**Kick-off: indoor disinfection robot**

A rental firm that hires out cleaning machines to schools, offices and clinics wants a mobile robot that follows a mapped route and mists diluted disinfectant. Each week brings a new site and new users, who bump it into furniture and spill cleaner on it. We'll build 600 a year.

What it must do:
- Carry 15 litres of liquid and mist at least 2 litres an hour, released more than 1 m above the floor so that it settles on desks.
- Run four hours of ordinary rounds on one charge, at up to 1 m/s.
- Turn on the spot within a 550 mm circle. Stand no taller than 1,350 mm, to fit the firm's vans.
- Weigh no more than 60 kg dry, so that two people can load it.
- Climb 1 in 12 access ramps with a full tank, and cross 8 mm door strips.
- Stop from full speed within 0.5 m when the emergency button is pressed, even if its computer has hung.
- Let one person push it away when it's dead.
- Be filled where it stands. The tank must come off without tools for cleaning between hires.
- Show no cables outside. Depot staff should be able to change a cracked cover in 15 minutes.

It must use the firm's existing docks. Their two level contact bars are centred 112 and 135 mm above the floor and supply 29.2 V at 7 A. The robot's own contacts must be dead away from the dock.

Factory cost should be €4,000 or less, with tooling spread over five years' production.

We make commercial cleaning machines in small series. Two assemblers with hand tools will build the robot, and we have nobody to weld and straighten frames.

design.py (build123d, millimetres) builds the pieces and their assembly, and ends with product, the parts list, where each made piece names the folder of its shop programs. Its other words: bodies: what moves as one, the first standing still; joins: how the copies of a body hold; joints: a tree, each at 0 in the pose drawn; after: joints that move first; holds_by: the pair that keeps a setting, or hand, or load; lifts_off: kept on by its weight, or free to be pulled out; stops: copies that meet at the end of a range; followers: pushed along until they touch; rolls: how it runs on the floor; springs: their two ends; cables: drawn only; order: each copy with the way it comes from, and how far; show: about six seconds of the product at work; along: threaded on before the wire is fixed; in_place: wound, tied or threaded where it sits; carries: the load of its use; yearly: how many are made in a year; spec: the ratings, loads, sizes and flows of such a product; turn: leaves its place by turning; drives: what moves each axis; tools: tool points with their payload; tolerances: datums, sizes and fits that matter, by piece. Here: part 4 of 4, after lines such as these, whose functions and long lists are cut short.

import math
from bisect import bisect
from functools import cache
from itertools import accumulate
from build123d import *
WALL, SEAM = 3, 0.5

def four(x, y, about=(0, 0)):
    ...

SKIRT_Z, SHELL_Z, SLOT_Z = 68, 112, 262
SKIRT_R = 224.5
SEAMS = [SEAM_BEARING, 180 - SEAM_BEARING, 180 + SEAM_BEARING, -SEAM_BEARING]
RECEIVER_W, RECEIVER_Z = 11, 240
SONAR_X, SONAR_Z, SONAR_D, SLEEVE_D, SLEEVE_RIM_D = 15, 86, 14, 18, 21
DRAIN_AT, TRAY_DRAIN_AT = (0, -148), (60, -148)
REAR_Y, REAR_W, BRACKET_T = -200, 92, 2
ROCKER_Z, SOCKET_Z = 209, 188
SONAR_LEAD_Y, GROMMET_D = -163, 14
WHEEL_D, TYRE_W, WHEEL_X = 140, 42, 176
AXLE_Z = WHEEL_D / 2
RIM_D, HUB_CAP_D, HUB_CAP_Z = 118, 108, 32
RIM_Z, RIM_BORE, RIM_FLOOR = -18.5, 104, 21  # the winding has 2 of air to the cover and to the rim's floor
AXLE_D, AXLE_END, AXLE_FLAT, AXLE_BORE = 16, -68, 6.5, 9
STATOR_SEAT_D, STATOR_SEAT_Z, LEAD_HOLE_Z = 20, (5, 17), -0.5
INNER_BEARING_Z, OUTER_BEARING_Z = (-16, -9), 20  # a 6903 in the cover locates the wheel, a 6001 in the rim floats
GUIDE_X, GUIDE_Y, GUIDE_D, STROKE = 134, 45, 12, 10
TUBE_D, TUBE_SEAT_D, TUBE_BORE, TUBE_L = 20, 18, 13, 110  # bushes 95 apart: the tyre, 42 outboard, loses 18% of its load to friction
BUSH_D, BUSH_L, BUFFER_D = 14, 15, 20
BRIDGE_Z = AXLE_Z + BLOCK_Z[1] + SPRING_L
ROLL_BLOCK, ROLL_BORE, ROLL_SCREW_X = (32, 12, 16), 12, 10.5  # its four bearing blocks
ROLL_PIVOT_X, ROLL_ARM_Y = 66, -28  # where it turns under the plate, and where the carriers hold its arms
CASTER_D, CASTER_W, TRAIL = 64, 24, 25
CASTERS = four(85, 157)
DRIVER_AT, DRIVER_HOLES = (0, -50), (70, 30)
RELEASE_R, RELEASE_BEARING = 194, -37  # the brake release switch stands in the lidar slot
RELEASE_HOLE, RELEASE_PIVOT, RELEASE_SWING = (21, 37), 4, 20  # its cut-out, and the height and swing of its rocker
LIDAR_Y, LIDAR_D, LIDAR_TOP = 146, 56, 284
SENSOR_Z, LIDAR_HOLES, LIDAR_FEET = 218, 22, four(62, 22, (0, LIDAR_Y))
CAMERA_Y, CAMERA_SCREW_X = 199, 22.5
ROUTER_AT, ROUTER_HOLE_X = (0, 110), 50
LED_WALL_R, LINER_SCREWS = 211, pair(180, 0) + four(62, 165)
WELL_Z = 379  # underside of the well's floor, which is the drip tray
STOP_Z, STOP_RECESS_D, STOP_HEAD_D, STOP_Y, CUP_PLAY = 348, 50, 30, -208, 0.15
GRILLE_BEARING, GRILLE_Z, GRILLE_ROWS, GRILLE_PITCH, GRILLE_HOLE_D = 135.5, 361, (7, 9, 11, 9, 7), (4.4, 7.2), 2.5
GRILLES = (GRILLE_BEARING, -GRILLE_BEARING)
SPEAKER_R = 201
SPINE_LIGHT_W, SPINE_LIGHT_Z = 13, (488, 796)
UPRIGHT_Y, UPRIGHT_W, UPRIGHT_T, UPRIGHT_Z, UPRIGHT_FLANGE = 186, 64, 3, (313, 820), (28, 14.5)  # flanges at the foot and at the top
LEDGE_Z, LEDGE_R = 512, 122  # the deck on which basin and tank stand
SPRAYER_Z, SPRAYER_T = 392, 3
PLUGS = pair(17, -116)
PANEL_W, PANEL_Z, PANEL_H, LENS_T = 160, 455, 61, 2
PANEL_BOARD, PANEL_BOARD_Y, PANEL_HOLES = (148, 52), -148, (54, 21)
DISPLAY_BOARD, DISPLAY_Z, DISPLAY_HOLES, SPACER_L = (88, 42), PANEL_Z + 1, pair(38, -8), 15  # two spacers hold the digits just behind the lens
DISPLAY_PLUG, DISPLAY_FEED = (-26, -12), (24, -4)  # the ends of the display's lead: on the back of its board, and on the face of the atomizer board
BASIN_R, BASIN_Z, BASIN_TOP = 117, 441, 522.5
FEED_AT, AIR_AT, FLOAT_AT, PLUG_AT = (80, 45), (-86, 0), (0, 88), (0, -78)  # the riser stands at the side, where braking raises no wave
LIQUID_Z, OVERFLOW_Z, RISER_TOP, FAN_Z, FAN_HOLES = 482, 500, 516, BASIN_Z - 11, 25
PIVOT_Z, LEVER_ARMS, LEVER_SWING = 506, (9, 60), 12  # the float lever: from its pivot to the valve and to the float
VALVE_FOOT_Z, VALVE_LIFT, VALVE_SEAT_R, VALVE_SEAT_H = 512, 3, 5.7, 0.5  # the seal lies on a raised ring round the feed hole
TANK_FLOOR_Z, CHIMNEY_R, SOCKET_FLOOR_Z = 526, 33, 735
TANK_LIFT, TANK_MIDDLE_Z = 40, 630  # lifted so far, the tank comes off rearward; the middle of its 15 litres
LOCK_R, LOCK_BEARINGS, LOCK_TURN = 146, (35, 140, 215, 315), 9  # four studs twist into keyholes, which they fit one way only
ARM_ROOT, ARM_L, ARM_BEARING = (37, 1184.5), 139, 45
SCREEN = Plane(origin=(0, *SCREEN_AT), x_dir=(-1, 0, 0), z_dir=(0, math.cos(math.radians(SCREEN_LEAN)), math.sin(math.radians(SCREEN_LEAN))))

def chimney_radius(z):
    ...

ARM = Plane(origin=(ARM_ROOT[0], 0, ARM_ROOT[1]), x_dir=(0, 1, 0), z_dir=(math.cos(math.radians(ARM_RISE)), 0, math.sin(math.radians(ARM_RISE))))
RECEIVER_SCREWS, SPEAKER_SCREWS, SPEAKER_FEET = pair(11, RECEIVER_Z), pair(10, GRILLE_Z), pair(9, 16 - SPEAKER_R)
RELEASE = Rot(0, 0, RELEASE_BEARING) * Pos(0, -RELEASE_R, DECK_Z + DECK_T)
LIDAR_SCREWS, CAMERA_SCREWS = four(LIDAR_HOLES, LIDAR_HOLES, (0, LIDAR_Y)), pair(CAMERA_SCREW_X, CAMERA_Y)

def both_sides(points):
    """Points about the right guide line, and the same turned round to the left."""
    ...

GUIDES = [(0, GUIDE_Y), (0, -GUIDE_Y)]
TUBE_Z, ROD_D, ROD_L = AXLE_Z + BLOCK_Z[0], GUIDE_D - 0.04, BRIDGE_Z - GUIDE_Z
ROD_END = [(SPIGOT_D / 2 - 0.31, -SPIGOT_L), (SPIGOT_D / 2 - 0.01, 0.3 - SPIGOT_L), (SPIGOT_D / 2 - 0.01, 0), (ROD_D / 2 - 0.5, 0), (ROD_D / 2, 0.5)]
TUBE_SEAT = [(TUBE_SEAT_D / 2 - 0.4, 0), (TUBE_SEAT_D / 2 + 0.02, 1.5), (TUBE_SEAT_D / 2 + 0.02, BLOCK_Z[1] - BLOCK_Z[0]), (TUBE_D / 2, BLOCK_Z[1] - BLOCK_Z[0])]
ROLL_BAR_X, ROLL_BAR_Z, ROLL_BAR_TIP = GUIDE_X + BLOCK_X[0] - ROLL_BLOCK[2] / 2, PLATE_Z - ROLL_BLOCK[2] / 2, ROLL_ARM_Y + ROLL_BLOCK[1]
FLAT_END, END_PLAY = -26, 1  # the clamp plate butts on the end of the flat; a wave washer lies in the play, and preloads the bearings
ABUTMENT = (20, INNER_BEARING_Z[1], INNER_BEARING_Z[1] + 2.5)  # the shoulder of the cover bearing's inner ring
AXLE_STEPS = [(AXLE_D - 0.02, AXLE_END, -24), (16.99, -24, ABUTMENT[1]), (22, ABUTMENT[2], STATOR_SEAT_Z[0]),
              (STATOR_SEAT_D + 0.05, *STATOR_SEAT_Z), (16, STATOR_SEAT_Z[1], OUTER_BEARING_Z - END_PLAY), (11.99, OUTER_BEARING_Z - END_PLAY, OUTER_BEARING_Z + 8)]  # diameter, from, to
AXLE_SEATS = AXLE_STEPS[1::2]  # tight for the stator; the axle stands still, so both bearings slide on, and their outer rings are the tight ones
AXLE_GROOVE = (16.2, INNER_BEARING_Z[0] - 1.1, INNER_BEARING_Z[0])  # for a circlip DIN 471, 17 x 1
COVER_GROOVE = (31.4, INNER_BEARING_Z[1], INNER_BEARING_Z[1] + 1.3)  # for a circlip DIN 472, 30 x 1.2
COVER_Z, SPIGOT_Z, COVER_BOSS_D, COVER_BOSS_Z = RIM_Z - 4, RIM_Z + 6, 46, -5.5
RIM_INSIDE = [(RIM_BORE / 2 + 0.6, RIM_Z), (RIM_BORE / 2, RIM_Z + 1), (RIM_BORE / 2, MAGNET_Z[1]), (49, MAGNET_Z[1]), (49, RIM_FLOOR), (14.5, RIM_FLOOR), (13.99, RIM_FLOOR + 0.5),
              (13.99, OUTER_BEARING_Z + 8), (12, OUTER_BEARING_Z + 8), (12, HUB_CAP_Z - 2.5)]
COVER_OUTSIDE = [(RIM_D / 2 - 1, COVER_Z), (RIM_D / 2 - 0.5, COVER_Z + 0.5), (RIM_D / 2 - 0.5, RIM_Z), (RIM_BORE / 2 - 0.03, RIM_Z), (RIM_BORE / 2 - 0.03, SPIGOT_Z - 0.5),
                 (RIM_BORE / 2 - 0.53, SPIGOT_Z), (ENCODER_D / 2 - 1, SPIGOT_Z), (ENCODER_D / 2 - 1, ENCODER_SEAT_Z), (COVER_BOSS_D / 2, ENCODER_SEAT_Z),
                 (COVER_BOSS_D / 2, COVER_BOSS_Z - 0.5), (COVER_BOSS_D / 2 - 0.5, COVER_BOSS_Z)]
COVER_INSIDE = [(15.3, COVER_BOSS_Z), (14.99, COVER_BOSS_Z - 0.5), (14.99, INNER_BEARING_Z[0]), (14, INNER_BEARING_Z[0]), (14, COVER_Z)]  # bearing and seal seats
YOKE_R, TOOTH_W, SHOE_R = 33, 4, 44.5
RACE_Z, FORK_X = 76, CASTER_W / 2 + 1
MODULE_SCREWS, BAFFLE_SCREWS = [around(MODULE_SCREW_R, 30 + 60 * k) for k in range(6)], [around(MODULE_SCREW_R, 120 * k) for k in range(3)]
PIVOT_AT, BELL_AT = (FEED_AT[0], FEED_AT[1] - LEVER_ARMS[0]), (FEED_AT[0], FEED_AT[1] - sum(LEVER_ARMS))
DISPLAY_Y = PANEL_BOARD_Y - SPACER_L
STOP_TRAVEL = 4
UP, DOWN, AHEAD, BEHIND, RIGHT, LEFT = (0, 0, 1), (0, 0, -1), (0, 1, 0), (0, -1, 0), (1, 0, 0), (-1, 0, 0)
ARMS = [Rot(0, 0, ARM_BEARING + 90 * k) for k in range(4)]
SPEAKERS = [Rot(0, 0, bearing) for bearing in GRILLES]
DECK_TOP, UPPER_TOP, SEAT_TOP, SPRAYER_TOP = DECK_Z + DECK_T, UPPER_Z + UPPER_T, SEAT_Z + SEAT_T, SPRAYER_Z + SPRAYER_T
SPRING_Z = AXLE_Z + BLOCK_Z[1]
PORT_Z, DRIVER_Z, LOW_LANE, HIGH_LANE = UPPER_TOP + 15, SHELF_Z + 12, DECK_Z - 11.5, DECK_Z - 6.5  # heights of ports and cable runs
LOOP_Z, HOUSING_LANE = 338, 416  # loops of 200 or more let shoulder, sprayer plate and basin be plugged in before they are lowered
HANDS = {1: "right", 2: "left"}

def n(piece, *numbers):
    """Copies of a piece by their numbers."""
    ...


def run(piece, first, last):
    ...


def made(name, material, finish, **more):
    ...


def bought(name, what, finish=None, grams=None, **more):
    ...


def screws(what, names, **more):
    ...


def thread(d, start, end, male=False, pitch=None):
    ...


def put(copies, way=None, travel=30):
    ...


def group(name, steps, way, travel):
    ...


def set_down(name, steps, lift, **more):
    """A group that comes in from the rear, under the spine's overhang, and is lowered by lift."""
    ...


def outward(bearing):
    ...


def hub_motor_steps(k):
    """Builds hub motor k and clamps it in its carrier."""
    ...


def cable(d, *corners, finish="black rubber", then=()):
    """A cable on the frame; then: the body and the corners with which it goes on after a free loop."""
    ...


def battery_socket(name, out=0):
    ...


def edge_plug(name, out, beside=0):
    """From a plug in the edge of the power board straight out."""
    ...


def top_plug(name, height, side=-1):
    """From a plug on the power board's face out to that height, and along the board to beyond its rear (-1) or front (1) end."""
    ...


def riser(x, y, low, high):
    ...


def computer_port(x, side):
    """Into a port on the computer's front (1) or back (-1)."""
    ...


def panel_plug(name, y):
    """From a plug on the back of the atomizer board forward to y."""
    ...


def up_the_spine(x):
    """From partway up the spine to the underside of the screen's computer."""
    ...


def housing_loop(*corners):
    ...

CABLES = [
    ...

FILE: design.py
    cable(3.5, (0, REAR_Y + 17.1, ROCKER_Z), (0, -168, ROCKER_Z), (100, -122, 160), battery_socket("switch", 14), battery_socket("switch")),
    cable(3, battery_socket("data"), battery_socket("data", 12), (98, -112, 140), *riser(9, -7, 225, PORT_Z), *computer_port(60, -1), finish="purple rubber"),
    *[cable(2.5, (s * SONAR_X, 15.2 - SKIRT_R, SONAR_Z - 3), (s * SONAR_X, -196, SONAR_Z - 3), (s * SONAR_X, -180, 75), (s * SONAR_X, SONAR_LEAD_Y, 75), (s * SONAR_X, SONAR_LEAD_Y, 104), (125, -112, 150),
            *top_plug(f"{hand} sonar", 29 + 1.5 * s)[::-1], finish="grey rubber") for s, hand in ((1, "right"), (-1, "left"))],
    cable(3, (0, REAR_Y, RECEIVER_Z), (0, -176, RECEIVER_Z), (125, -112, 170), *top_plug("receiver", 33)[::-1], finish="grey rubber"),
    cable(3, *top_plug("lidar", 24, 1), (3, 88, LOW_LANE), (3, LIDAR_Y - 35, LOW_LANE)),
    cable(5, (-2, LIDAR_Y - 35, HIGH_LANE), *riser(-4.5, 8, HIGH_LANE, PORT_Z), *computer_port(-15, -1), finish="blue rubber"),
    cable(4, (-36, CAMERA_Y - 12, 236), (-36, 130, 236), (-36, 105, HIGH_LANE), *riser(-10, 8, HIGH_LANE, PORT_Z), *computer_port(-30, -1)),
    cable(4, *top_plug("computer", 27), *riser(0.5, 8, HIGH_LANE, PORT_Z), *computer_port(0, -1), finish="red rubber"),
    cable(5, *top_plug("signals", 26), (110, -104, 200), *riser(5.5, 8, LOW_LANE, PORT_Z), *computer_port(15, -1), finish="grey rubber"),
    cable(4, (20, DRIVER_AT[1] - 50, DRIVER_Z + 3), *riser(10.5, 8, DRIVER_Z + 3, PORT_Z), *computer_port(30, -1), finish="purple rubber"),
    cable(4, *top_plug("stop", 24), *riser(8, 0, LOW_LANE, 326), (-120, -168, 326), (-120, -140, STOP_Z), (0, -140, STOP_Z), (0, STOP_Y + 44, STOP_Z), finish="yellow rubber"),
    cable(3, *top_plug("ring", 30), *riser(-9, -7, LOW_LANE, 311), (0, -192, UPPER_TOP + 2.5), (0, -LED_WALL_R, UPPER_TOP + 2.5)),
    cable(4, *top_plug("router", 33), *riser(-14, 0, LOW_LANE, 312), (-100, -100, 312), (-100, 66, 312), (-25, 66, 312), (-25, ROUTER_AT[1] - 26, 312)),
    cable(4, *top_plug("screen", 36), *riser(14, 0, LOW_LANE, 312), (100, -100, 312), (100, 100, 312), (42, 160, 312), (42, UPRIGHT_Y + 9, 312), *up_the_spine(42)),
    cable(5, *computer_port(0, 1)[::-1], (0, ROUTER_AT[1] - 26, PORT_Z), finish="blue rubber"),
    cable(5, *computer_port(-30, 1)[::-1], (-62, 84, 324), (-62, 130, 324), (-42, UPRIGHT_Y + 9, 324), *up_the_spine(-42), finish="blue rubber"),
    cable(2, (0, UPRIGHT_Y + UPRIGHT_T + 1.2, SPINE_LIGHT_Z[1]), (0, UPRIGHT_Y + UPRIGHT_T + 1.2, 828), up_the_spine(0)[-1]),
    *[cable(2.5, *[(speaker * Pos(s * x, y - SPEAKER_R, z)).position for x, y, z in ((0, -5, GRILLE_Z - 16), (0, -5, 324), (28, -3, 324), (28, 40, 320))], *computer_port(s * 60, 1))
      for s, speaker in zip((1, -1), SPEAKERS)],
    cable(6, *edge_plug("sprayer", 21), (100, -112, 215), *riser(-7, 0, LOW_LANE, LOOP_Z),
          (-130, -145, LOOP_Z), (-130, -100, LOOP_Z), (*PLUGS[1], LOOP_Z), (*PLUGS[1], SPRAYER_Z - 29), finish="red rubber"),
    cable(4, (*PLUGS[0], SPRAYER_Z - 29), (*PLUGS[0], LOOP_Z), (140, -120, LOOP_Z), (140, -90, LOOP_Z), *computer_port(45, -1), finish="grey rubber"),
    cable(5, *panel_plug("supply", PLUGS[1][1]), (*PLUGS[1], SPRAYER_Z + 14), finish="red rubber"),
    cable(4, *panel_plug("signal", PLUGS[0][1]), (*PLUGS[0], SPRAYER_Z + 14), finish="grey rubber"),
    cable(2, (DISPLAY_PLUG[0] + 9, DISPLAY_Y + 2.8, DISPLAY_Z + DISPLAY_PLUG[1]), (-8, DISPLAY_Y + 2.8, DISPLAY_Z + DISPLAY_PLUG[1]),
          (6, PANEL_BOARD_Y - 2.8, PANEL_Z + DISPLAY_FEED[1]), (DISPLAY_FEED[0] - 9, PANEL_BOARD_Y - 2.8, PANEL_Z + DISPLAY_FEED[1]), finish="grey rubber"),
    cable(5, *panel_plug("mist", -126), *housing_loop((-12, -98), (104, -92), (104, 76), (70, 76), (70, 0), (48, 0))),
    cable(3, *panel_plug("fan", -128), *housing_loop((20, -104), (-134, -56), (-134, 54), (AIR_AT[0], 54), (AIR_AT[0], 30))),
    cable(2.5, *panel_plug("float", -128), *housing_loop((14, -110), (96, -104), (96, 126), (-50, 126), (-50, FLOAT_AT[1]), FLOAT_AT), (*FLOAT_AT, BASIN_Z - 11.8)),
    cable(10, (*TRAY_DRAIN_AT, WELL_Z - 13), (*TRAY_DRAIN_AT, 343), (*DRAIN_AT, 322), (*DRAIN_AT, SKIRT_Z + 4), finish="white rubber"),  # not a cable but the 8 x 10 drain hose of the drip tray, pushed on its spigot
]

WHITE, BLACK, PAINTED, CYAN = "white plastic", "black plastic", "black paint", "#7df5f5 plastic"
STEEL, SHEET, TURNING, STAINLESS = "mild steel S235", "steel DC01", "free-cutting steel 11SMnPb30", "stainless steel 303"
CASTER = "swivel plate caster 64 mm, polyurethane tread, 40 kg"
MOTOR = "frameless outer-rotor brushless motor 94 x 24, 24 V 150 W, 4 N m, with Hall sensors and 1024-line magnetic encoder"
STOP_SWITCH = "emergency stop button 22 mm, latching, two normally closed contacts, with keyed socket and latching plug"
RELEASE_SWITCH = "snap-in rocker switch for a 21 x 37 cut-out, four poles 15 A, with keyed sockets"
POWER_CONNECTOR, SIGNAL_CONNECTOR = "GX16 keyed circular connector, 2 pins 7 A", "GX16 keyed circular connector, 4 pins 5 A"
SOCKET_THREAD = [thread(16, (0, 0, 0), (0, 0, -11), True, 1)]
CASTER_NAMES = ["front right caster", "front left caster", "rear left caster", "rear right caster"]
TANK = ([c for name in ("Tank floor", "Tank shell", "Strainer", "Filler cap", "Valve spring", "Collar", "Pipe O-ring", "Mist pipe", "Head hub", "Head cap") for c in n(name)]
        + [c for name in ("Mist arm", "Tank stud", "Tank stud screw") for c in run(name, 1, 4)])
LOCK_END = LOCK_TURN + 0.4  # the studs' heads meet their ribs, under the wide ends of the keyholes


def flanged(name, length, material):
    return bought(name, f"flanged button head screw M5 x {length}", "stainless steel" if "stainless" in material else "blackened steel", 3, material=material, threads=[thread(5, (0, 0, 0), (0, 0, -length), True)])


def swivels(*angles):
    return {f"{name} swivel": angle for name, angle in zip(CASTER_NAMES, angles)}


product = {
    "name": "Spray disinfection mobile robot",
    "yearly": 600,
    "pieces": {
        **made("Base plate", STEEL, PAINTED), **made("Lidar deck", STEEL, PAINTED), **made("Upper deck", STEEL, PAINTED), **made("Seat plate", STEEL, PAINTED),
        **made("Corner post", STEEL, "zinc steel"), **made("Slot post", TURNING, "blackened steel"), **made("Deck post", TURNING, "zinc steel"),
        **made("Cradle", STEEL, PAINTED), **made("Bridge", STEEL, PAINTED), **made("Guide rod", STAINLESS, "stainless steel"),
        **made("Wheel carrier", "aluminium 6061-T6", PAINTED), **made("Guide tube", TURNING, "blackened steel"), **made("Axle clamp", STEEL, "zinc steel"),
        **made("Lower buffer", "rubber NR", "black rubber"), **made("Upper buffer", "rubber NR", "black rubber"), **made("Suspension spring", "spring steel", "blackened steel"),
        **made("Anti-roll bar", "spring steel", "blackened steel"), **made("Bar block", "aluminium 6061-T6", "aluminium"),
        **made("Axle", "steel C45", "blackened steel"), **made("Rim", "aluminium 6061-T6", PAINTED),
        **made("Motor cover", "aluminium 6061-T6", PAINTED), **made("Tyre", "rubber NR", "black rubber"),
        **made("Battery tray", SHEET, PAINTED), **made("Battery shelf", STEEL, "zinc steel"), **made("Battery gate", STEEL, "zinc steel"), **made("Battery pad", "foam", "black foam"),
        **made("Lidar bracket", SHEET, PAINTED), **made("Power bracket", STEEL, "zinc steel"), **made("Rear bracket", STEEL, PAINTED), **made("Speaker bracket", SHEET, PAINTED),
        **made("Spine root", STEEL, "zinc steel"), **made("Spine upright", STEEL, PAINTED),
        **made("Front skirt", "ABS", "#6b7378 plastic"), **made("Rear skirt", "ABS", "#6b7378 plastic"),
        **made("Front shell", "ABS", WHITE), **made("Rear shell", "ABS", WHITE), **made("Side shell", "ABS", WHITE), **made("Side insert", "ABS", WHITE),
        **made("Camera window", "PC", BLACK), **made("Socket cover", "TPE", "#46484a rubber"), **made("Charge carrier", "ABS V0", WHITE),
        **made("Charge strip", "copper", "copper"), **made("Slot liner", "ABS", BLACK), **made("Light ring", "PC", CYAN),
        **made("Shoulder", "ABS", WHITE), **made("Stop cup", "ABS", WHITE),
        **made("Spine shell", "ABS", WHITE), **made("Spine back", "ABS", "#2b2b2b plastic"), **made("Light guide", "acrylic", CYAN),
        **made("Sprayer plate", "stainless steel 304", "stainless steel"), **made("Sprayer dowel", STAINLESS, "stainless steel"), **made("Sprayer post", STAINLESS, "stainless steel"),
        **made("Atomizer housing", "ABS", WHITE), **made("Panel lens", "PC", "#262426 plastic"), **made("Panel key", "TPE", "#c9c9c9 rubber"),
        **made("Basin", "PP", WHITE), **made("Baffle", "PP", WHITE), **made("Module gasket", "rubber EPDM", "black rubber"), **made("Module ring", "stainless steel 304", "stainless steel"),
        **made("Float lever", "PP", WHITE), **made("Float", "foam", "white foam"), **made("Drain plug", "rubber EPDM", "black rubber"),
        **made("Tank shell", "PP", WHITE, set=True), **made("Tank floor", "PP", WHITE, set=True), **made("Tank gasket", "foam", "black foam"),
        **made("Filler cap", "TPE", "white rubber"), **made("Tank stud", STAINLESS, "stainless steel"),
        **made("Valve stem", "PP", WHITE), **made("Valve seal", "rubber EPDM", "black rubber"), **made("Valve spring", "stainless steel 304", "stainless steel"),
        **made("Collar", "PVC", WHITE), **made("Mist pipe", "PVC", WHITE), **made("Mist arm", "PVC", WHITE), **made("Head hub", "PVC", WHITE), **made("Head cap", "PVC", WHITE),
        **made("Power board", "FR4", "green"), **made("Atomizer board", "FR4", "green"), **made("Display board", "FR4", "black"),
        **bought("Caster plate", CASTER, "blackened steel", 130, material="steel"),
        **bought("Caster fork", CASTER, "blackened steel", 160, material="steel"), **bought("Caster wheel", CASTER, "black rubber", 80, material="PA6"),
        **bought("Stator core", MOTOR, "steel", 540, material="steel"), **bought("Stator winding", MOTOR, "copper", 260, material="copper"),
        **bought("Encoder board", MOTOR, "green plastic", 8), **bought("Encoder ring", "magnetic encoder ring 46 x 55, 1024 lines", "dark grey plastic", 12),
        **bought("Rotor magnet ring", MOTOR, "steel", 270, material="steel"),
        **bought("Cover bearing inner ring", "BEARING 6903"), **bought("Cover bearing outer ring", "BEARING 6903"),
        **bought("Axle circlip", "circlip DIN 471, 17 x 1", "blackened steel", 0.8, material="spring steel", flexible=True),
        **bought("Cover circlip", "circlip DIN 472, 30 x 1.2", "blackened steel", 2, material="spring steel", flexible=True),
        **bought("Bar bush", "flanged rubber bush 6 x 12 x 12, 80 Shore A", "black rubber", 1.5, material="rubber NR"),
        **bought("Rim bearing inner ring", "BEARING 6001"), **bought("Rim bearing outer ring", "BEARING 6001"),
        **bought("Shaft seal", "lip seal 17 x 28 x 4", "black rubber", 2, material="rubber NBR"), **bought("Cover O-ring", "ORING 101.5x1.5", "black rubber", material="rubber NBR"),
        **bought("Wave washer", "wave spring washer 12.2 x 16 x 0.25", "blackened steel", 0.2, material="spring steel", flexible=True),
        **bought("Guide bush", "polymer plain bush 12 x 14 x 15", "dark grey plastic", 1, material="acetal (POM)"),
        **bought("Battery", "lithium iron phosphate battery pack 25.6 V 25 Ah with BMS, thermistor, terminal fuse, switch input and data port", "#24508c plastic", 6000),
        **bought("Motor driver", "dual servo driver 24 V, 2 x 15 A, 30 A peak, CAN, stop input, brake contact", PAINTED, 430, material="aluminium"),
        **bought("Brake relay", "flange-mounted relay, four changeover contacts 15 A, coil 24 V 1.5 W, with keyed sockets", BLACK, 90),
        **bought("Brake release switch", RELEASE_SWITCH, BLACK, 28), **bought("Brake release rocker", RELEASE_SWITCH, BLACK, 4),
        **bought("Computer", "fanless industrial computer 24 V 15 W with six-axis IMU, CAN and audio", "dark grey paint", 800, material="aluminium"),
        **bought("Router", "4G and Wi-Fi router 12 V 3 W with two antennas", PAINTED, 180),
        **bought("Lidar", "lidar scanner 270 degrees, 20 m, 12 V 3 W", BLACK, 190, threads=[thread(3, (x, y, 0), (x, y, 8)) for x, y in four(LIDAR_HOLES, LIDAR_HOLES)]),
        **bought("Depth camera", "depth camera USB 5 V 2 W", "dark grey paint", 75, threads=[thread(3, (x, 0, 0), (x, 0, 7)) for x, _ in CAMERA_SCREWS]),
        **bought("Dock receiver", "infrared dock receiver 5 V", BLACK, 8, threads=[thread(3, (x, 0, 0), (x, 0, 7)) for x, _ in RECEIVER_SCREWS]),
        **bought("Ultrasonic sensor", "ultrasonic distance sensor 14 mm, 5 V", BLACK, 5), **bought("Sensor sleeve", "silicone sleeve for a 14 mm ultrasonic sensor", "white rubber", 2, material="silicone"),
        **bought("Speaker", "loudspeaker 40 mm 8 ohm 3 W", BLACK, 35, threads=[thread(3, (x, 0, 0), (x, 0, 7)) for x, _ in SPEAKER_SCREWS]),
        **bought("Touchscreen", "7 inch touchscreen computer 12 V 6 W, panel 165 x 100, with bonded cover glass", "#14204f plastic", 380),
        **bought("Ring LED strip", "LED strip 12 V 5 W, cyan, self-adhesive", "#d8ffff plastic", 25), **bought("Spine LED strip", "LED strip 12 V 1 W, cyan, self-adhesive", "#d8ffff plastic", 6),
        **bought("Power switch", "SWITCH rocker"), **bought("Charge socket", "XLR panel socket, D size, 3 pins 16 A, without latch", BLACK, 18),
        **bought("Strip lug", "crimp ring terminal for M3, 2.5 mm2", "tin", 1, material="copper"), **bought("Stop plug", STOP_SWITCH, WHITE, 2),
        **bought("Back seal", "EPDM sponge edge seal for 2.5 mm sheet, 1.3 m", "black foam", 6, material="foam"),
        **bought("Power socket", POWER_CONNECTOR, "chrome", 12, threads=SOCKET_THREAD), **bought("Power plug", POWER_CONNECTOR, "chrome", 16),
        **bought("Signal socket", SIGNAL_CONNECTOR, "chrome", 12, threads=SOCKET_THREAD), **bought("Signal plug", SIGNAL_CONNECTOR, "chrome", 16),
        **bought("Socket nut", "panel nut M16 x 1", "chrome", 3, threads=[thread(16, (0, 0, 0), (0, 0, 3), pitch=1)]),
        **bought("Emergency stop switch", STOP_SWITCH, BLACK, 35, threads=[thread(22, (0, 0, 0), (0, 0, -14), True, 1)]), **bought("Emergency stop button", STOP_SWITCH, "#b3262c plastic", 8),
        **bought("Stop switch nut", "panel nut M22 x 1", BLACK, 2, threads=[thread(22, (0, 0, 0), (0, 0, 5), pitch=1)]),
        **bought("Mist module", "ultrasonic mist module, six 20 mm discs 1.7 MHz, 24 V 110 W, 2.4 litres an hour, with thermal cut-out", "stainless steel", 750, material="stainless steel 316",
                 threads=[thread(4, (x, y, 0), (x, y, -9)) for x, y in MODULE_SCREWS]),
        **bought("Fan", "fan 60 x 25, 24 V 3 W, IP55", BLACK, 65),
        **bought("Float switch", "float level switch M10, two levels", WHITE, 18, material="PP", threads=[thread(10, (0, 0, 0), (0, 0, -13), True, 1)]),
        **bought("Float switch seal", "sealing washer 10 x 18 x 1.5", "black rubber", 1, material="rubber EPDM"), **bought("Float switch nut", "ISO4035 M10x1"),
        **bought("Strainer", "filler strainer basket 78 x 40, 0.3 mm mesh", WHITE, 12, material="PP"), **bought("Pipe O-ring", "ORING 74.5x2.5", "black rubber", material="rubber EPDM"),
        **bought("Grommet", "cable grommet for a 14 mm hole in 5 mm plate", "black rubber", 1, material="rubber EPDM"),
        **bought("Lead bush", "PTFE cable bush 7.4 x 8 x 7", WHITE, 0.1, material="PTFE"), **bought("Insert magnet", "MAGNET 4x6"),
        **bought("Display spacer", "hexagon spacer M3 x 15, tapped through", "nickel", 2.4, material="brass", threads=[thread(3, (0, 0, 0), (0, 0, SPACER_L))]),
        **bought("Standoff", "STANDOFF M3x8"), **bought("Strip stud", "STUD M3x12", "copper"), **bought("Strip nut", "ISO4032 M3"),
        **screws("STUD M4x12", ["Driver stud", "Relay stud"]), **screws("ISO10511 M4", ["Driver lock nut", "Relay lock nut"]), **bought("Corner post pin", "ISO2338 3x10"),
        **screws("ISO7380 M3x6", ["Power board screw", "Receiver screw", "Sensor screw", "Speaker screw", "Charge socket screw", "Display screw"]), **screws("ISO7380 M3x8", ["Motor cover screw, thread lock", "Shell screw"]),
        **screws("ISO7380 M4x6", ["Lidar bracket screw, thread lock", "Power bracket screw, thread lock", "Computer screw", "Speaker bracket screw"]), **screws("ISO7380 M4x8", ["Skirt screw", "Shoulder screw"]),
        **screws("ISO7380 M5x8", ["Cradle screw, thread lock", "Bridge screw, thread lock", "Rear bracket screw, thread lock"], finish="blackened steel"),
        **screws("ISO7380 M4x20", ["Bar block screw, thread lock"], finish="blackened steel"),
        **screws("ISO7380 M5x10", ["Caster screw, thread lock", "Battery screw, thread lock"], finish="blackened steel"),
        **screws("ISO7380 M6x16", [f"{name} screw, thread lock" for name in ("Corner post", "Slot post", "Deck post", "Root", "Upright")], finish="blackened steel"),
        **screws("ISO7380 M5x16", ["Axle clamp screw, thread lock"], material="stainless steel 316"), **screws("ISO7380 M5x10", ["Dowel screw", "Sprayer post screw"], material="stainless steel 316"),
        **screws("ISO7380 M4x16", ["Module screw"], material="stainless steel 316"), **screws("ISO7380 M4x6", ["Baffle screw"], material="stainless steel 316"),
        **flanged("Guide rod screw, thread lock", 12, "steel"), **flanged("Sprayer screw", 12, "stainless steel 316"), **flanged("Housing screw", 16, "stainless steel 316"),
        **screws("TAPPING 3.5x19", ["Tank stud screw"], material="stainless steel 316"), **screws("TAPPING 2.9x9.5", ["Spine top screw"], finish="blackened steel"),
        **screws("TAPPING 3.5x13", ["Carrier screw", "Liner screw"]), **screws("TAPPING 3.5x19", ["Spine screw"], finish="blackened steel"),
        **screws("TAPPING 3.5x32", ["Fan screw"]), **screws("TAPPING 2.9x9.5", ["Atomizer board screw"]),
    },
    "bodies": {
        "frame": n("Base plate"),
        **{f"{hand} carrier": [c for name in ("Wheel carrier", "Axle clamp", "Axle", "Lead bush", "Stator core", "Stator winding", "Encoder board", "Cover bearing inner ring", "Rim bearing inner ring", "Wave washer",
                                             "Axle circlip", "Bar block", "Bar bush") for c in n(name, k)]
           + n("Bar block screw, thread lock", 2 * k - 1, 2 * k) + n("Guide tube", 2 * k - 1, 2 * k) + run("Guide bush", 4 * k - 3, 4 * k) + run("Axle clamp screw, thread lock", 4 * k - 3, 4 * k) for k, hand in HANDS.items()},
        **{f"{hand} wheel": [c for name in ("Rim", "Tyre", "Motor cover", "Rotor magnet ring", "Encoder ring", "Cover O-ring", "Shaft seal", "Cover bearing outer ring", "Cover circlip", "Rim bearing outer ring") for c in n(name, k)]
           + run("Motor cover screw, thread lock", 6 * k - 5, 6 * k) for k, hand in HANDS.items()},
        **{f"{name} fork": n("Caster fork", k) for k, name in enumerate(CASTER_NAMES, 1)},
        **{f"{name} wheel": n("Caster wheel", k) for k, name in enumerate(CASTER_NAMES, 1)},
        "stop button": n("Emergency stop button"),
        "brake release": n("Brake release rocker"),
        "tank": TANK,
        "valve": n("Valve stem") + n("Valve seal"),
        "float": n("Float lever") + n("Float"),
    },
    "joins": [
        *[[f"{a}-{k}", f"{b}-{k}", how] for k in HANDS for a, b, how in (
            ("Stator core", "Axle", "press"), ("Lead bush", "Axle", "press"), ("Rim bearing outer ring", "Rim", "press"),
            ("Cover bearing outer ring", "Motor cover", "press"), ("Shaft seal", "Motor cover", "press"), ("Encoder ring", "Motor cover", "glue"),
            ("Axle circlip", "Axle", "snap"), ("Cover circlip", "Motor cover", "snap"), ("Rotor magnet ring", "Rim", "glue"), ("Tyre", "Rim", "glue"), ("Sensor sleeve", "Ultrasonic sensor", "press"))],
        *[[bush, f"Guide tube-{1 + k // 2}", "press"] for k, bush in enumerate(run("Guide bush", 1, 8))],
        *[[tube, f"Wheel carrier-{1 + k // 2}", "press"] for k, tube in enumerate(run("Guide tube", 1, 4))],
        *[[pin, f"Corner post-{1 + k // 2}", "press"] for k, pin in enumerate(run("Corner post pin", 1, 8))],
        *[[f"{name} buffer-{k}", f"Guide rod-{k}", "press"] for name in ("Lower", "Upper") for k in range(1, 5)],
        *[[f"Bar bush-{k}", f"Bar block-{k}", "snap"] for k in range(1, 5)],
        *[[sleeve_, "Rear skirt-1", "press"] for sleeve_ in n("Sensor sleeve", 1, 2)],
        *[[grommet, "Base plate-1", "snap"] for grommet in run("Grommet", 1, 3)],
        *[[pad_, "Battery shelf-1", "glue"] for pad_ in n("Battery pad", 1, 2)],
        *[[clinched, "Battery shelf-1", "press"] for clinched in run("Driver stud", 1, 4) + n("Relay stud", 1, 2)],  # these, the standoffs and the strips' studs are self-clinching, their heads left off
        *[[standoff, "Power bracket-1", "press"] for standoff in run("Standoff", 1, 4)],
        *[[stud_, f"Charge strip-{1 + k // 2}", "press"] for k, stud_ in enumerate(run("Strip stud", 1, 4))],
        *[[magnet, f"{name}-{1 + k // 4}", how] for k, magnet in enumerate(run("Insert magnet", 1, 16)) for name, how in (("Side insert", "glue"), ("Corner post", "magnet"))],
        *[[key, "Panel lens-1", "glue"] for key in run("Panel key", 1, 6)],
        *[[arm, "Head hub-1", "glue"] for arm in run("Mist arm", 1, 4)],  # solvent cement
        ["Head cap-1", "Head hub-1", "glue"], ["Head hub-1", "Mist pipe-1", "glue"], ["Collar-1", "Mist pipe-1", "glue"], ["Mist pipe-1", "Pipe O-ring-1", "press"], ["Pipe O-ring-1", "Tank shell-1", "press"],
        ["Power switch-1", "Rear bracket-1", "snap"], ["Brake release switch-1", "Lidar deck-1", "snap"], ["Socket cover-1", "Rear shell-1", "snap"], ["Camera window-1", "Front shell-1", "glue"],
        ["Ring LED strip-1", "Slot liner-1", "glue"], ["Light ring-1", "Slot liner-1", "glue"], ["Spine LED strip-1", "Spine upright-1", "glue"], ["Stop cup-1", "Shoulder-1", "glue"],
        ["Light guide-1", "Spine shell-1", "glue"], ["Touchscreen-1", "Spine shell-1", "glue"], ["Panel lens-1", "Atomizer housing-1", "glue"],
        ["Drain plug-1", "Basin-1", "press"], ["Valve seal-1", "Valve stem-1", "snap"], ["Tank gasket-1", "Basin-1", "press"],
        ["Float-1", "Float lever-1", "press"], ["Filler cap-1", "Tank shell-1", "press"], ["Back seal-1", "Spine back-1", "glue"],
        ["Tank floor-1", "Tank shell-1", "weld"],  # hot-plate weld
    ],
    "joints": [
        *[joint for (k, hand), s in zip(HANDS.items(), (1, -1)) for joint in (
            {"name": f"{hand} suspension", "type": "slide", "on": "frame", "moves": f"{hand} carrier", "at": [s * GUIDE_X, 0, AXLE_Z], "axis": UP, "range": [-STROKE, STROKE]},
            {"name": f"{hand} wheel", "type": "hinge", "on": f"{hand} carrier", "moves": f"{hand} wheel", "at": [s * WHEEL_X, 0, AXLE_Z], "axis": LEFT})],
        *[joint for name, (x, y) in zip(CASTER_NAMES, CASTERS) for joint in (
            {"name": f"{name} swivel", "type": "hinge", "on": "frame", "moves": f"{name} fork", "at": [x, y, RACE_Z], "axis": UP},
            {"name": f"{name} wheel", "type": "hinge", "on": f"{name} fork", "moves": f"{name} wheel", "at": [x, y + math.copysign(TRAIL, y), CASTER_D / 2], "axis": LEFT})],
        {"name": "stop button", "type": "slide", "on": "frame", "moves": "stop button", "at": [0, STOP_Y, STOP_Z], "axis": AHEAD, "range": [0, STOP_TRAVEL],
         "holds_by": ["Emergency stop button-1", "Emergency stop switch-1"]},
        {"name": "brake release", "type": "hinge", "on": "frame", "moves": "brake release", "at": tuple((RELEASE * Pos(0, 0, RELEASE_PIVOT)).position), "axis": outward(RELEASE_BEARING - 90),
         "range": [0, RELEASE_SWING], "holds_by": ["Brake release rocker-1", "Brake release switch-1"]},
        {"name": "tank lift", "type": "turn-slide", "on": "frame", "moves": "tank", "at": [0, 0, LEDGE_Z], "axis": UP, "range": {"turn": [0, LOCK_END], "slide": [0, 10]},
         "after": {"tank lift.turn": LOCK_TURN}, "lifts_off": True, "holds_by": ["Tank gasket-1", "Tank floor-1"]},  # turned free, the tank is guided for 10; the hands lift it on and take it off rearward for cleaning
        {"name": "feed valve", "type": "slide", "on": "tank", "moves": "valve", "at": [*FEED_AT, TANK_FLOOR_Z], "axis": UP, "range": [0, VALVE_LIFT]},
        {"name": "float", "type": "hinge", "on": "frame", "moves": "float", "at": [*PIVOT_AT, PIVOT_Z], "axis": RIGHT, "range": [-LEVER_SWING, LEVER_SWING], "holds_by": "load"},
    ],
    "followers": [{"joint": "feed valve", "between": ["Valve stem-1", "Float lever-1"], "toward": -1}],
    "stops": [
        *[{"joint": f"{hand} suspension", "at": at, "between": [f"Guide tube-{2 * k}", f"{name} buffer-{2 * k}"]} for k, hand in HANDS.items() for name, at in (("Lower", -STROKE), ("Upper", STROKE))],
        {"joint": "stop button", "at": STOP_TRAVEL, "between": ["Emergency stop button-1", "Emergency stop switch-1"]},
        *[{"joint": "brake release", "at": at, "between": ["Brake release rocker-1", "Brake release switch-1"]} for at in (0, RELEASE_SWING)],
        *[{"joint": f"tank lift.{way}", "at": at, "between": ["Tank stud-1", "Atomizer housing-1"]} for way, at in (("turn", 0), ("turn", LOCK_END))],
        {"joint": "tank lift.slide", "at": 0, "between": ["Tank floor-1", "Atomizer housing-1"]},
        {"joint": "feed valve", "at": 0, "between": ["Valve seal-1", "Tank floor-1"]},
        {"joint": "feed valve", "at": VALVE_LIFT, "between": ["Valve stem-1", "Tank floor-1"]},
        {"joint": "float", "at": LEVER_SWING, "between": ["Float lever-1", "Basin-1"]},
    ],

    "springs": [
        *[{"copy": f"Suspension spring-{k + 1}", "from": [f"{HANDS[1 + k // 2]} carrier", [x, y, SPRING_Z]], "to": ["frame", [x, y, BRIDGE_Z]]} for k, (x, y) in enumerate(both_sides(GUIDES))],
        {"copy": "Anti-roll bar-1", "from": ["right carrier", [ROLL_BAR_X, ROLL_ARM_Y, ROLL_BAR_Z]], "to": ["left carrier", [-ROLL_BAR_X, ROLL_ARM_Y, ROLL_BAR_Z]]},
        {"copy": "Valve spring-1", "from": ["valve", [*FEED_AT, VALVE_FOOT_Z + 2]], "to": ["tank", [*FEED_AT, TANK_FLOOR_Z]]},
    ],
    "drives": [{"joint": f"{hand} wheel", "by": [f"Stator core-{k}", f"Rotor magnet ring-{k}"], "rated": 4, "peak": 12, "speed": 820, "brake": False} for k, hand in HANDS.items()],
    "rolls": {"along": AHEAD, "wheels": [[f"{hand} wheel", f"Tyre-{k}"] for k, hand in HANDS.items()] + [[f"{name} wheel", f"Caster wheel-{k}"] for k, name in enumerate(CASTER_NAMES, 1)]},
    "tools": [{"on": "Tank shell-1", "at": [0, chimney_radius(TANK_MIDDLE_Z), TANK_MIDDLE_Z], "payload_kg": 15}],  # the liquid lies all round the chimney
    "carries": [{"on": n("Tank floor"), "newtons": 150}],
    "cables": CABLES,
    "order": [
        put(n("Base plate")), put(run("Grommet", 1, 3), DOWN, 15), put(n("Rear skirt"), DOWN, 40), put(run("Skirt screw", 5, 10), DOWN, 15),
        put(n("Sensor sleeve", 1, 2), BEHIND, 20), put(n("Ultrasonic sensor", 1, 2), BEHIND, 25),
        *[put(n("Caster plate", k) + n("Caster fork", k) + n("Caster wheel", k), DOWN, 30) for k in range(1, 5)],
        put(run("Caster screw, thread lock", 1, 16), DOWN, 90),
        *[step for k in range(1, 5) for step in group(f"post {k}", [put(n("Corner post", k)), put(n("Corner post pin", 2 * k - 1, 2 * k), DOWN, 10)], UP, 30)],
        put(run("Corner post screw, thread lock", 1, 4), DOWN, 25),
        put(n("Cradle", 1, 2), DOWN), put(run("Cradle screw, thread lock", 1, 8), DOWN, 15),
        put(run("Guide rod", 1, 4), UP, 60), put(run("Guide rod screw, thread lock", 1, 4), DOWN, 25), put(run("Lower buffer", 1, 4), UP, 165),
        *[step for k, hand in HANDS.items() for step in group(f"{hand} drive", hub_motor_steps(k), UP, 180)],
        put(run("Upper buffer", 1, 4), UP, 60), put(run("Suspension spring", 1, 4), UP, 105), put(n("Bridge", 1, 2), UP, 120),
        put(run("Guide rod screw, thread lock", 5, 8), UP, 25), put(run("Bridge screw, thread lock", 1, 8), UP, 15),
        {"group": "anti-roll bar", "steps": [put(n("Anti-roll bar")), *[{"put": n(name, k), "along": "Anti-roll bar-1"} for k in (3, 4) for name in ("Bar bush", "Bar block")]]},
        {"put": ["@anti-roll bar"], "path": [[0, -2 * ROLL_BLOCK[1], 0], [0, 0, -100]]}, put(run("Bar block screw, thread lock", 5, 8), DOWN, 90),
        put(n("Battery tray"), UP),
        *group("shelf", [put(n("Battery shelf")), put(run("Driver stud", 1, 4) + n("Relay stud", 1, 2), DOWN, 15), put(n("Motor driver") + n("Brake relay"), UP),
                         put(run("Driver lock nut", 1, 4) + n("Relay lock nut", 1, 2), UP, 15), put(n("Battery pad", 1, 2), DOWN, 20)], UP, 140),
        put(n("Battery screw, thread lock", 3, 4), UP, 15), put(n("Battery"), AHEAD, 330), put(n("Battery gate"), AHEAD, 130), put(n("Battery screw, thread lock", 1, 2), UP, 15),
        *group("rear unit", [put(n("Rear bracket")), put(n("Power switch") + n("Charge socket") + n("Dock receiver"), BEHIND, 25), put(n("Charge socket screw", 1, 2), BEHIND, 12), put(n("Receiver screw", 1, 2), AHEAD, 12),
                             *group("contacts", [put(n("Charge strip", 1, 2)), put(run("Strip stud", 1, 4), BEHIND, 15), put(n("Charge carrier"), AHEAD, 20), put(run("Strip nut", 1, 4), AHEAD),
                                                 put(n("Strip lug", 1, 2), AHEAD), put(n("Strip nut", 5, 6), AHEAD)], BEHIND, 20),
                             put(n("Carrier screw", 1, 2), AHEAD, 20)], UP, 60),
        put(n("Rear bracket screw, thread lock", 1, 2), UP, 15),
        *group("lidar deck", [put(n("Lidar deck")), put(n("Brake release switch") + n("Brake release rocker"), UP, 35), put(run("Slot post", 1, 4), UP), put(run("Slot post screw, thread lock", 1, 4), DOWN, 25),
                              *group("sensors", [put(n("Lidar bracket")), put(n("Lidar") + n("Depth camera"), UP, 50), put(run("Sensor screw", 1, 6), DOWN, 12)], DOWN, 40),
                              put(run("Lidar bracket screw, thread lock", 1, 4), DOWN, 12),
                              *group("power", [put(n("Power bracket")), put(run("Standoff", 1, 4), LEFT, 15), put(n("Power board"), RIGHT, 50), put(run("Power board screw", 1, 4), RIGHT, 15)], DOWN, 20),
                              put(n("Power bracket screw, thread lock", 1, 2), DOWN, 12)], UP, 110),
        put(run("Corner post screw, thread lock", 5, 8), UP, 25),
        put(n("Front skirt"), AHEAD, 60), put(run("Skirt screw", 1, 4), DOWN, 15),
        *group("upper deck", [put(n("Upper deck")), put(run("Deck post", 1, 4) + n("Spine root"), UP), put(run("Deck post screw, thread lock", 1, 4) + n("Root screw, thread lock", 1, 2), DOWN, 25),
                              *group("liner", [put(n("Slot liner")), put(n("Ring LED strip"), UP, 20), put(n("Light ring"), UP, 25)], DOWN, 30), put(run("Liner screw", 1, 6), UP, 20),
                              put(n("Computer") + n("Router"), UP), put(run("Computer screw", 1, 6), UP, 12),
                              *[step for k, b in enumerate(GRILLES, 1) for step in group(f"speaker {k}", [put(n("Speaker bracket", k)), put(n("Speaker", k), outward(b), 10),
                                                                                                          put(n("Speaker screw", 2 * k - 1, 2 * k), outward(b + 180), 12)], UP, 30)],
                              put(run("Speaker bracket screw", 1, 4), UP, 12)], UP, 50),
        put(run("Slot post screw, thread lock", 5, 8), UP, 25),
        put(n("Side shell", 1), RIGHT), put(n("Side shell", 2), LEFT),
        *group("front shell", [put(n("Front shell")), put(n("Camera window"), AHEAD, 15)], AHEAD, 110), put(n("Rear shell"), BEHIND, 110), put(n("Socket cover"), BEHIND, 15),
        *[step for k, b in enumerate(SEAMS) for step in (put(run("Shell screw", 4 * k + 1, 4 * k + 4), outward(b), 18), *group(f"insert {k + 1}", [put(n("Side insert", k + 1)),
          put(run("Insert magnet", 4 * k + 1, 4 * k + 4), outward(b + 180), 8)], outward(b), 12))],
        *group("seat", [put(n("Seat plate")), put(run("Sprayer dowel", 1, 4), UP, 10), put(run("Dowel screw", 1, 4), DOWN, 15)], UP, 40),
        put(run("Deck post screw, thread lock", 5, 8) + n("Root screw, thread lock", 3, 4), UP, 25),
        put(n("Spine upright"), UP, 80), put(run("Upright screw, thread lock", 1, 4), AHEAD, 25), put(n("Spine LED strip"), AHEAD, 15),
        *group("shoulder", [put(n("Shoulder")), *group("stop", [put(n("Stop cup")), put(n("Emergency stop switch") + n("Emergency stop button"), BEHIND, 70), put(n("Stop switch nut"), AHEAD, 45)], BEHIND, 70),
                            put(n("Stop plug"), AHEAD, 15)], UP, 520),
        put(run("Shoulder screw", 1, 4), UP, 45),
        *group("spine", [put(n("Spine shell")), put(n("Light guide"), BEHIND, 70), put(n("Touchscreen"), tuple(SCREEN.z_dir), 40)], AHEAD, 70),
        *group("back", [put(n("Spine back")), {"put": n("Back seal"), "in_place": "wound"}], BEHIND, 40), put(run("Spine screw", 1, 4) + n("Spine top screw", 1, 2), BEHIND),
        *set_down("sprayer plate", [put(n("Sprayer plate")), put(n("Power socket") + n("Signal socket"), DOWN, 20), put(n("Socket nut", 1, 2), UP, 15),
                                    put(run("Sprayer post", 1, 4), UP, 10), put(run("Sprayer post screw", 1, 4), DOWN, 15), put(n("Power plug") + n("Signal plug"), DOWN, 15)], 60),
        put(run("Sprayer screw", 1, 4), UP, 20),
        *set_down("housing", [put(n("Atomizer housing")),
                              *group("panel", [put(n("Panel lens")), put(run("Panel key", 1, 6), AHEAD, 20),
                                               *group("boards", [put(n("Atomizer board")), put(n("Display spacer", 1, 2), BEHIND, 10), put(n("Display screw", 1, 2), AHEAD, 12),
                                                                 put(n("Display board"), BEHIND, 15), put(n("Display screw", 3, 4), BEHIND, 12)], AHEAD, 30),
                                               put(run("Atomizer board screw", 1, 4), AHEAD, 15)], BEHIND, 40)], 126),
        *set_down("basin", [put(n("Basin")), put(n("Module gasket"), DOWN, 15), put(n("Mist module"), DOWN, 20), put(n("Module ring"), UP, 90), put(run("Module screw", 1, 6), UP, 100),
                            put(n("Baffle"), UP, 90), put(run("Baffle screw", 1, 3), UP, 90), put(n("Fan"), DOWN, 15), put(run("Fan screw", 1, 4), DOWN, 40),
                            put(n("Float switch seal"), UP, 90), put(n("Float switch") + n("Drain plug"), UP, 105), put(n("Float switch nut"), DOWN, 15), put(n("Tank gasket"), UP)], 140),
        put(run("Housing screw", 1, 4), UP, 35), *group("float", [put(n("Float lever")), put(n("Float"), DOWN, 15)], UP, 65),
        *set_down("tank", [put(n("Tank floor")), put(run("Tank stud", 1, 4), DOWN, 10), put(run("Tank stud screw", 1, 4), DOWN, 25),
                           put(n("Valve spring"), DOWN, 20), put(n("Valve stem"), DOWN, 30), put(n("Valve seal"), UP, 20),
                           put(n("Tank shell"), UP, 20), put(n("Pipe O-ring"), UP, 10), put(n("Strainer"), UP, 60), put(n("Filler cap"), UP, 20)],
                  TANK_LIFT, turn={"at": [0, 0, LEDGE_Z], "axis": UP, "angle": LOCK_TURN}),
        *group("head", [put(n("Mist pipe")), put(n("Collar"), DOWN, 65), put(n("Head hub"), UP, 15), put(run("Mist arm", 1, 4), UP, 25), put(n("Head cap"), UP, 20)], UP, 70),
    ],
    "show": [
        {"light": True, "seconds": 0.3},
        {"move": {"roll": 150, **swivels(180, 180, 0, 0)}, "seconds": 0.7},
        {"move": {"roll": 500, "right suspension": 8, "left suspension": 8}, "seconds": 0.7, "steady": True},
        {"move": {"roll": 800, "right suspension": 0, "left suspension": 0}, "seconds": 0.8},
        {"move": {"roll": 650, **swivels(0, 360, -180, 180)}, "seconds": 1},
        {"move": {"roll": 0}, "seconds": 1.8},
    ],
    "tolerances": {
        "Axle": {"general": "ISO 2768-mK", "datums": [[ABUTMENT[0] / 2 - 0.5, 0, ABUTMENT[1]], [AXLE_SEATS[0][0] / 2, 0, sum(INNER_BEARING_Z) / 2]],
                 "features": [*[{"at": [d / 2, 0, z1 - 3], "size": "js6", "ra": 0.8} for d, _, z1 in AXLE_SEATS], {"at": [AXLE_STEPS[0][0] / 2, 0, AXLE_END + 20], "size": "js8"},
                              {"at": [AXLE_GROOVE[0] / 2 + 0.2, 0, AXLE_GROOVE[1]], "place": 0.05}, {"at": [STATOR_SEAT_D / 2 + 0.5, 0, STATOR_SEAT_Z[0]], "place": 0.1},
                              {"at": [AXLE_SEATS[2][0] / 2 + 0.8, 0, OUTER_BEARING_Z - END_PLAY], "place": 0.1}]},
        "Guide rod": {"general": "ISO 2768-mK", "features": [{"at": [ROD_D / 2, 0, ROD_L / 2], "size": "js7", "ra": 0.4}, *[{"at": [ROD_END[1][0], 0, z], "size": "js8"} for z in (-1, ROD_L + 1)]]},
        "Guide tube": {"general": "ISO 2768-mK", "features": [{"at": [TUBE_SEAT[1][0], 0, 20], "size": "js8"}, *[{"at": [BUSH_D / 2, 0, z], "size": "H8"} for z in (BUSH_L / 2, TUBE_L - BUSH_L / 2)]]},
        "Wheel carrier": {"general": "ISO 2768-mK", "features": [{"at": [x + TUBE_SEAT_D / 2, y, 14], "size": "H7"} for x, y in GUIDES] + [{"at": [0, 0, AXLE_D / 2], "size": "H7"}]},
        "Rim": {"general": "ISO 2768-mK", "datums": [[RIM_D / 2 - 1, 0, RIM_Z], [RIM_BORE / 2, 0, 0]],
                "features": [{"at": [RIM_INSIDE[-3][0], 0, OUTER_BEARING_Z + 4], "size": "JS7", "ra": 1.6}, {"at": [RIM_BORE / 2, 0, 0], "size": "H7"},
                             {"at": [YOKE_R, 0, RIM_FLOOR], "place": 0.1}, {"at": [RIM_INSIDE[-2][0] + 1, 0, OUTER_BEARING_Z + 8], "place": 0.05}]},
        "Motor cover": {"general": "ISO 2768-mK", "datums": [[RIM_D / 2 - 1, 0, RIM_Z], [COVER_OUTSIDE[3][0], 0, RIM_Z + 1]],
                        "features": [{"at": [COVER_INSIDE[1][0], 0, sum(INNER_BEARING_Z) / 2], "size": "JS7", "ra": 1.6}, {"at": [COVER_OUTSIDE[3][0], 0, RIM_Z + 1], "size": "js7"},
                                     {"at": [COVER_INSIDE[-1][0], 0, COVER_Z + 2], "size": "H8", "ra": 1.6}, {"at": [YOKE_R, 0, SPIGOT_Z], "place": 0.1},
                                     {"at": [COVER_INSIDE[-1][0] + 0.5, 0, INNER_BEARING_Z[0]], "place": 0.05}, {"at": [COVER_GROOVE[0] / 2 - 0.3, 0, COVER_GROOVE[2]], "place": 0.05}]},
    },
    "spec": {"grams": 50000, "size": [450, 455, 1210],
             "volts": 25.6, "watts": 155, "run_hours": 4,  # the mean of a round; full mist at top speed takes 170
             "flows": [{"of": "water", "bar": 0.02, "in": [FEED_AT[0] + 14, FEED_AT[1], TANK_FLOOR_Z + WALL + 2], "out": [FEED_AT[0] + 14, FEED_AT[1], TANK_FLOOR_Z - 4],
                        "open": {"float": LEVER_SWING}, "shut": {"float": 0}, "bore": 1.5},  # 2.4 litres an hour under 10 of head need 2.5 mm2
                       {"of": "air", "bar": 0.001, "in": [*AIR_AT, FAN_Z + 5], "out": tuple((ARMS[0] * ARM.location * Pos(0, 0, ARM_L - 3)).position), "bore": 10}]},
}
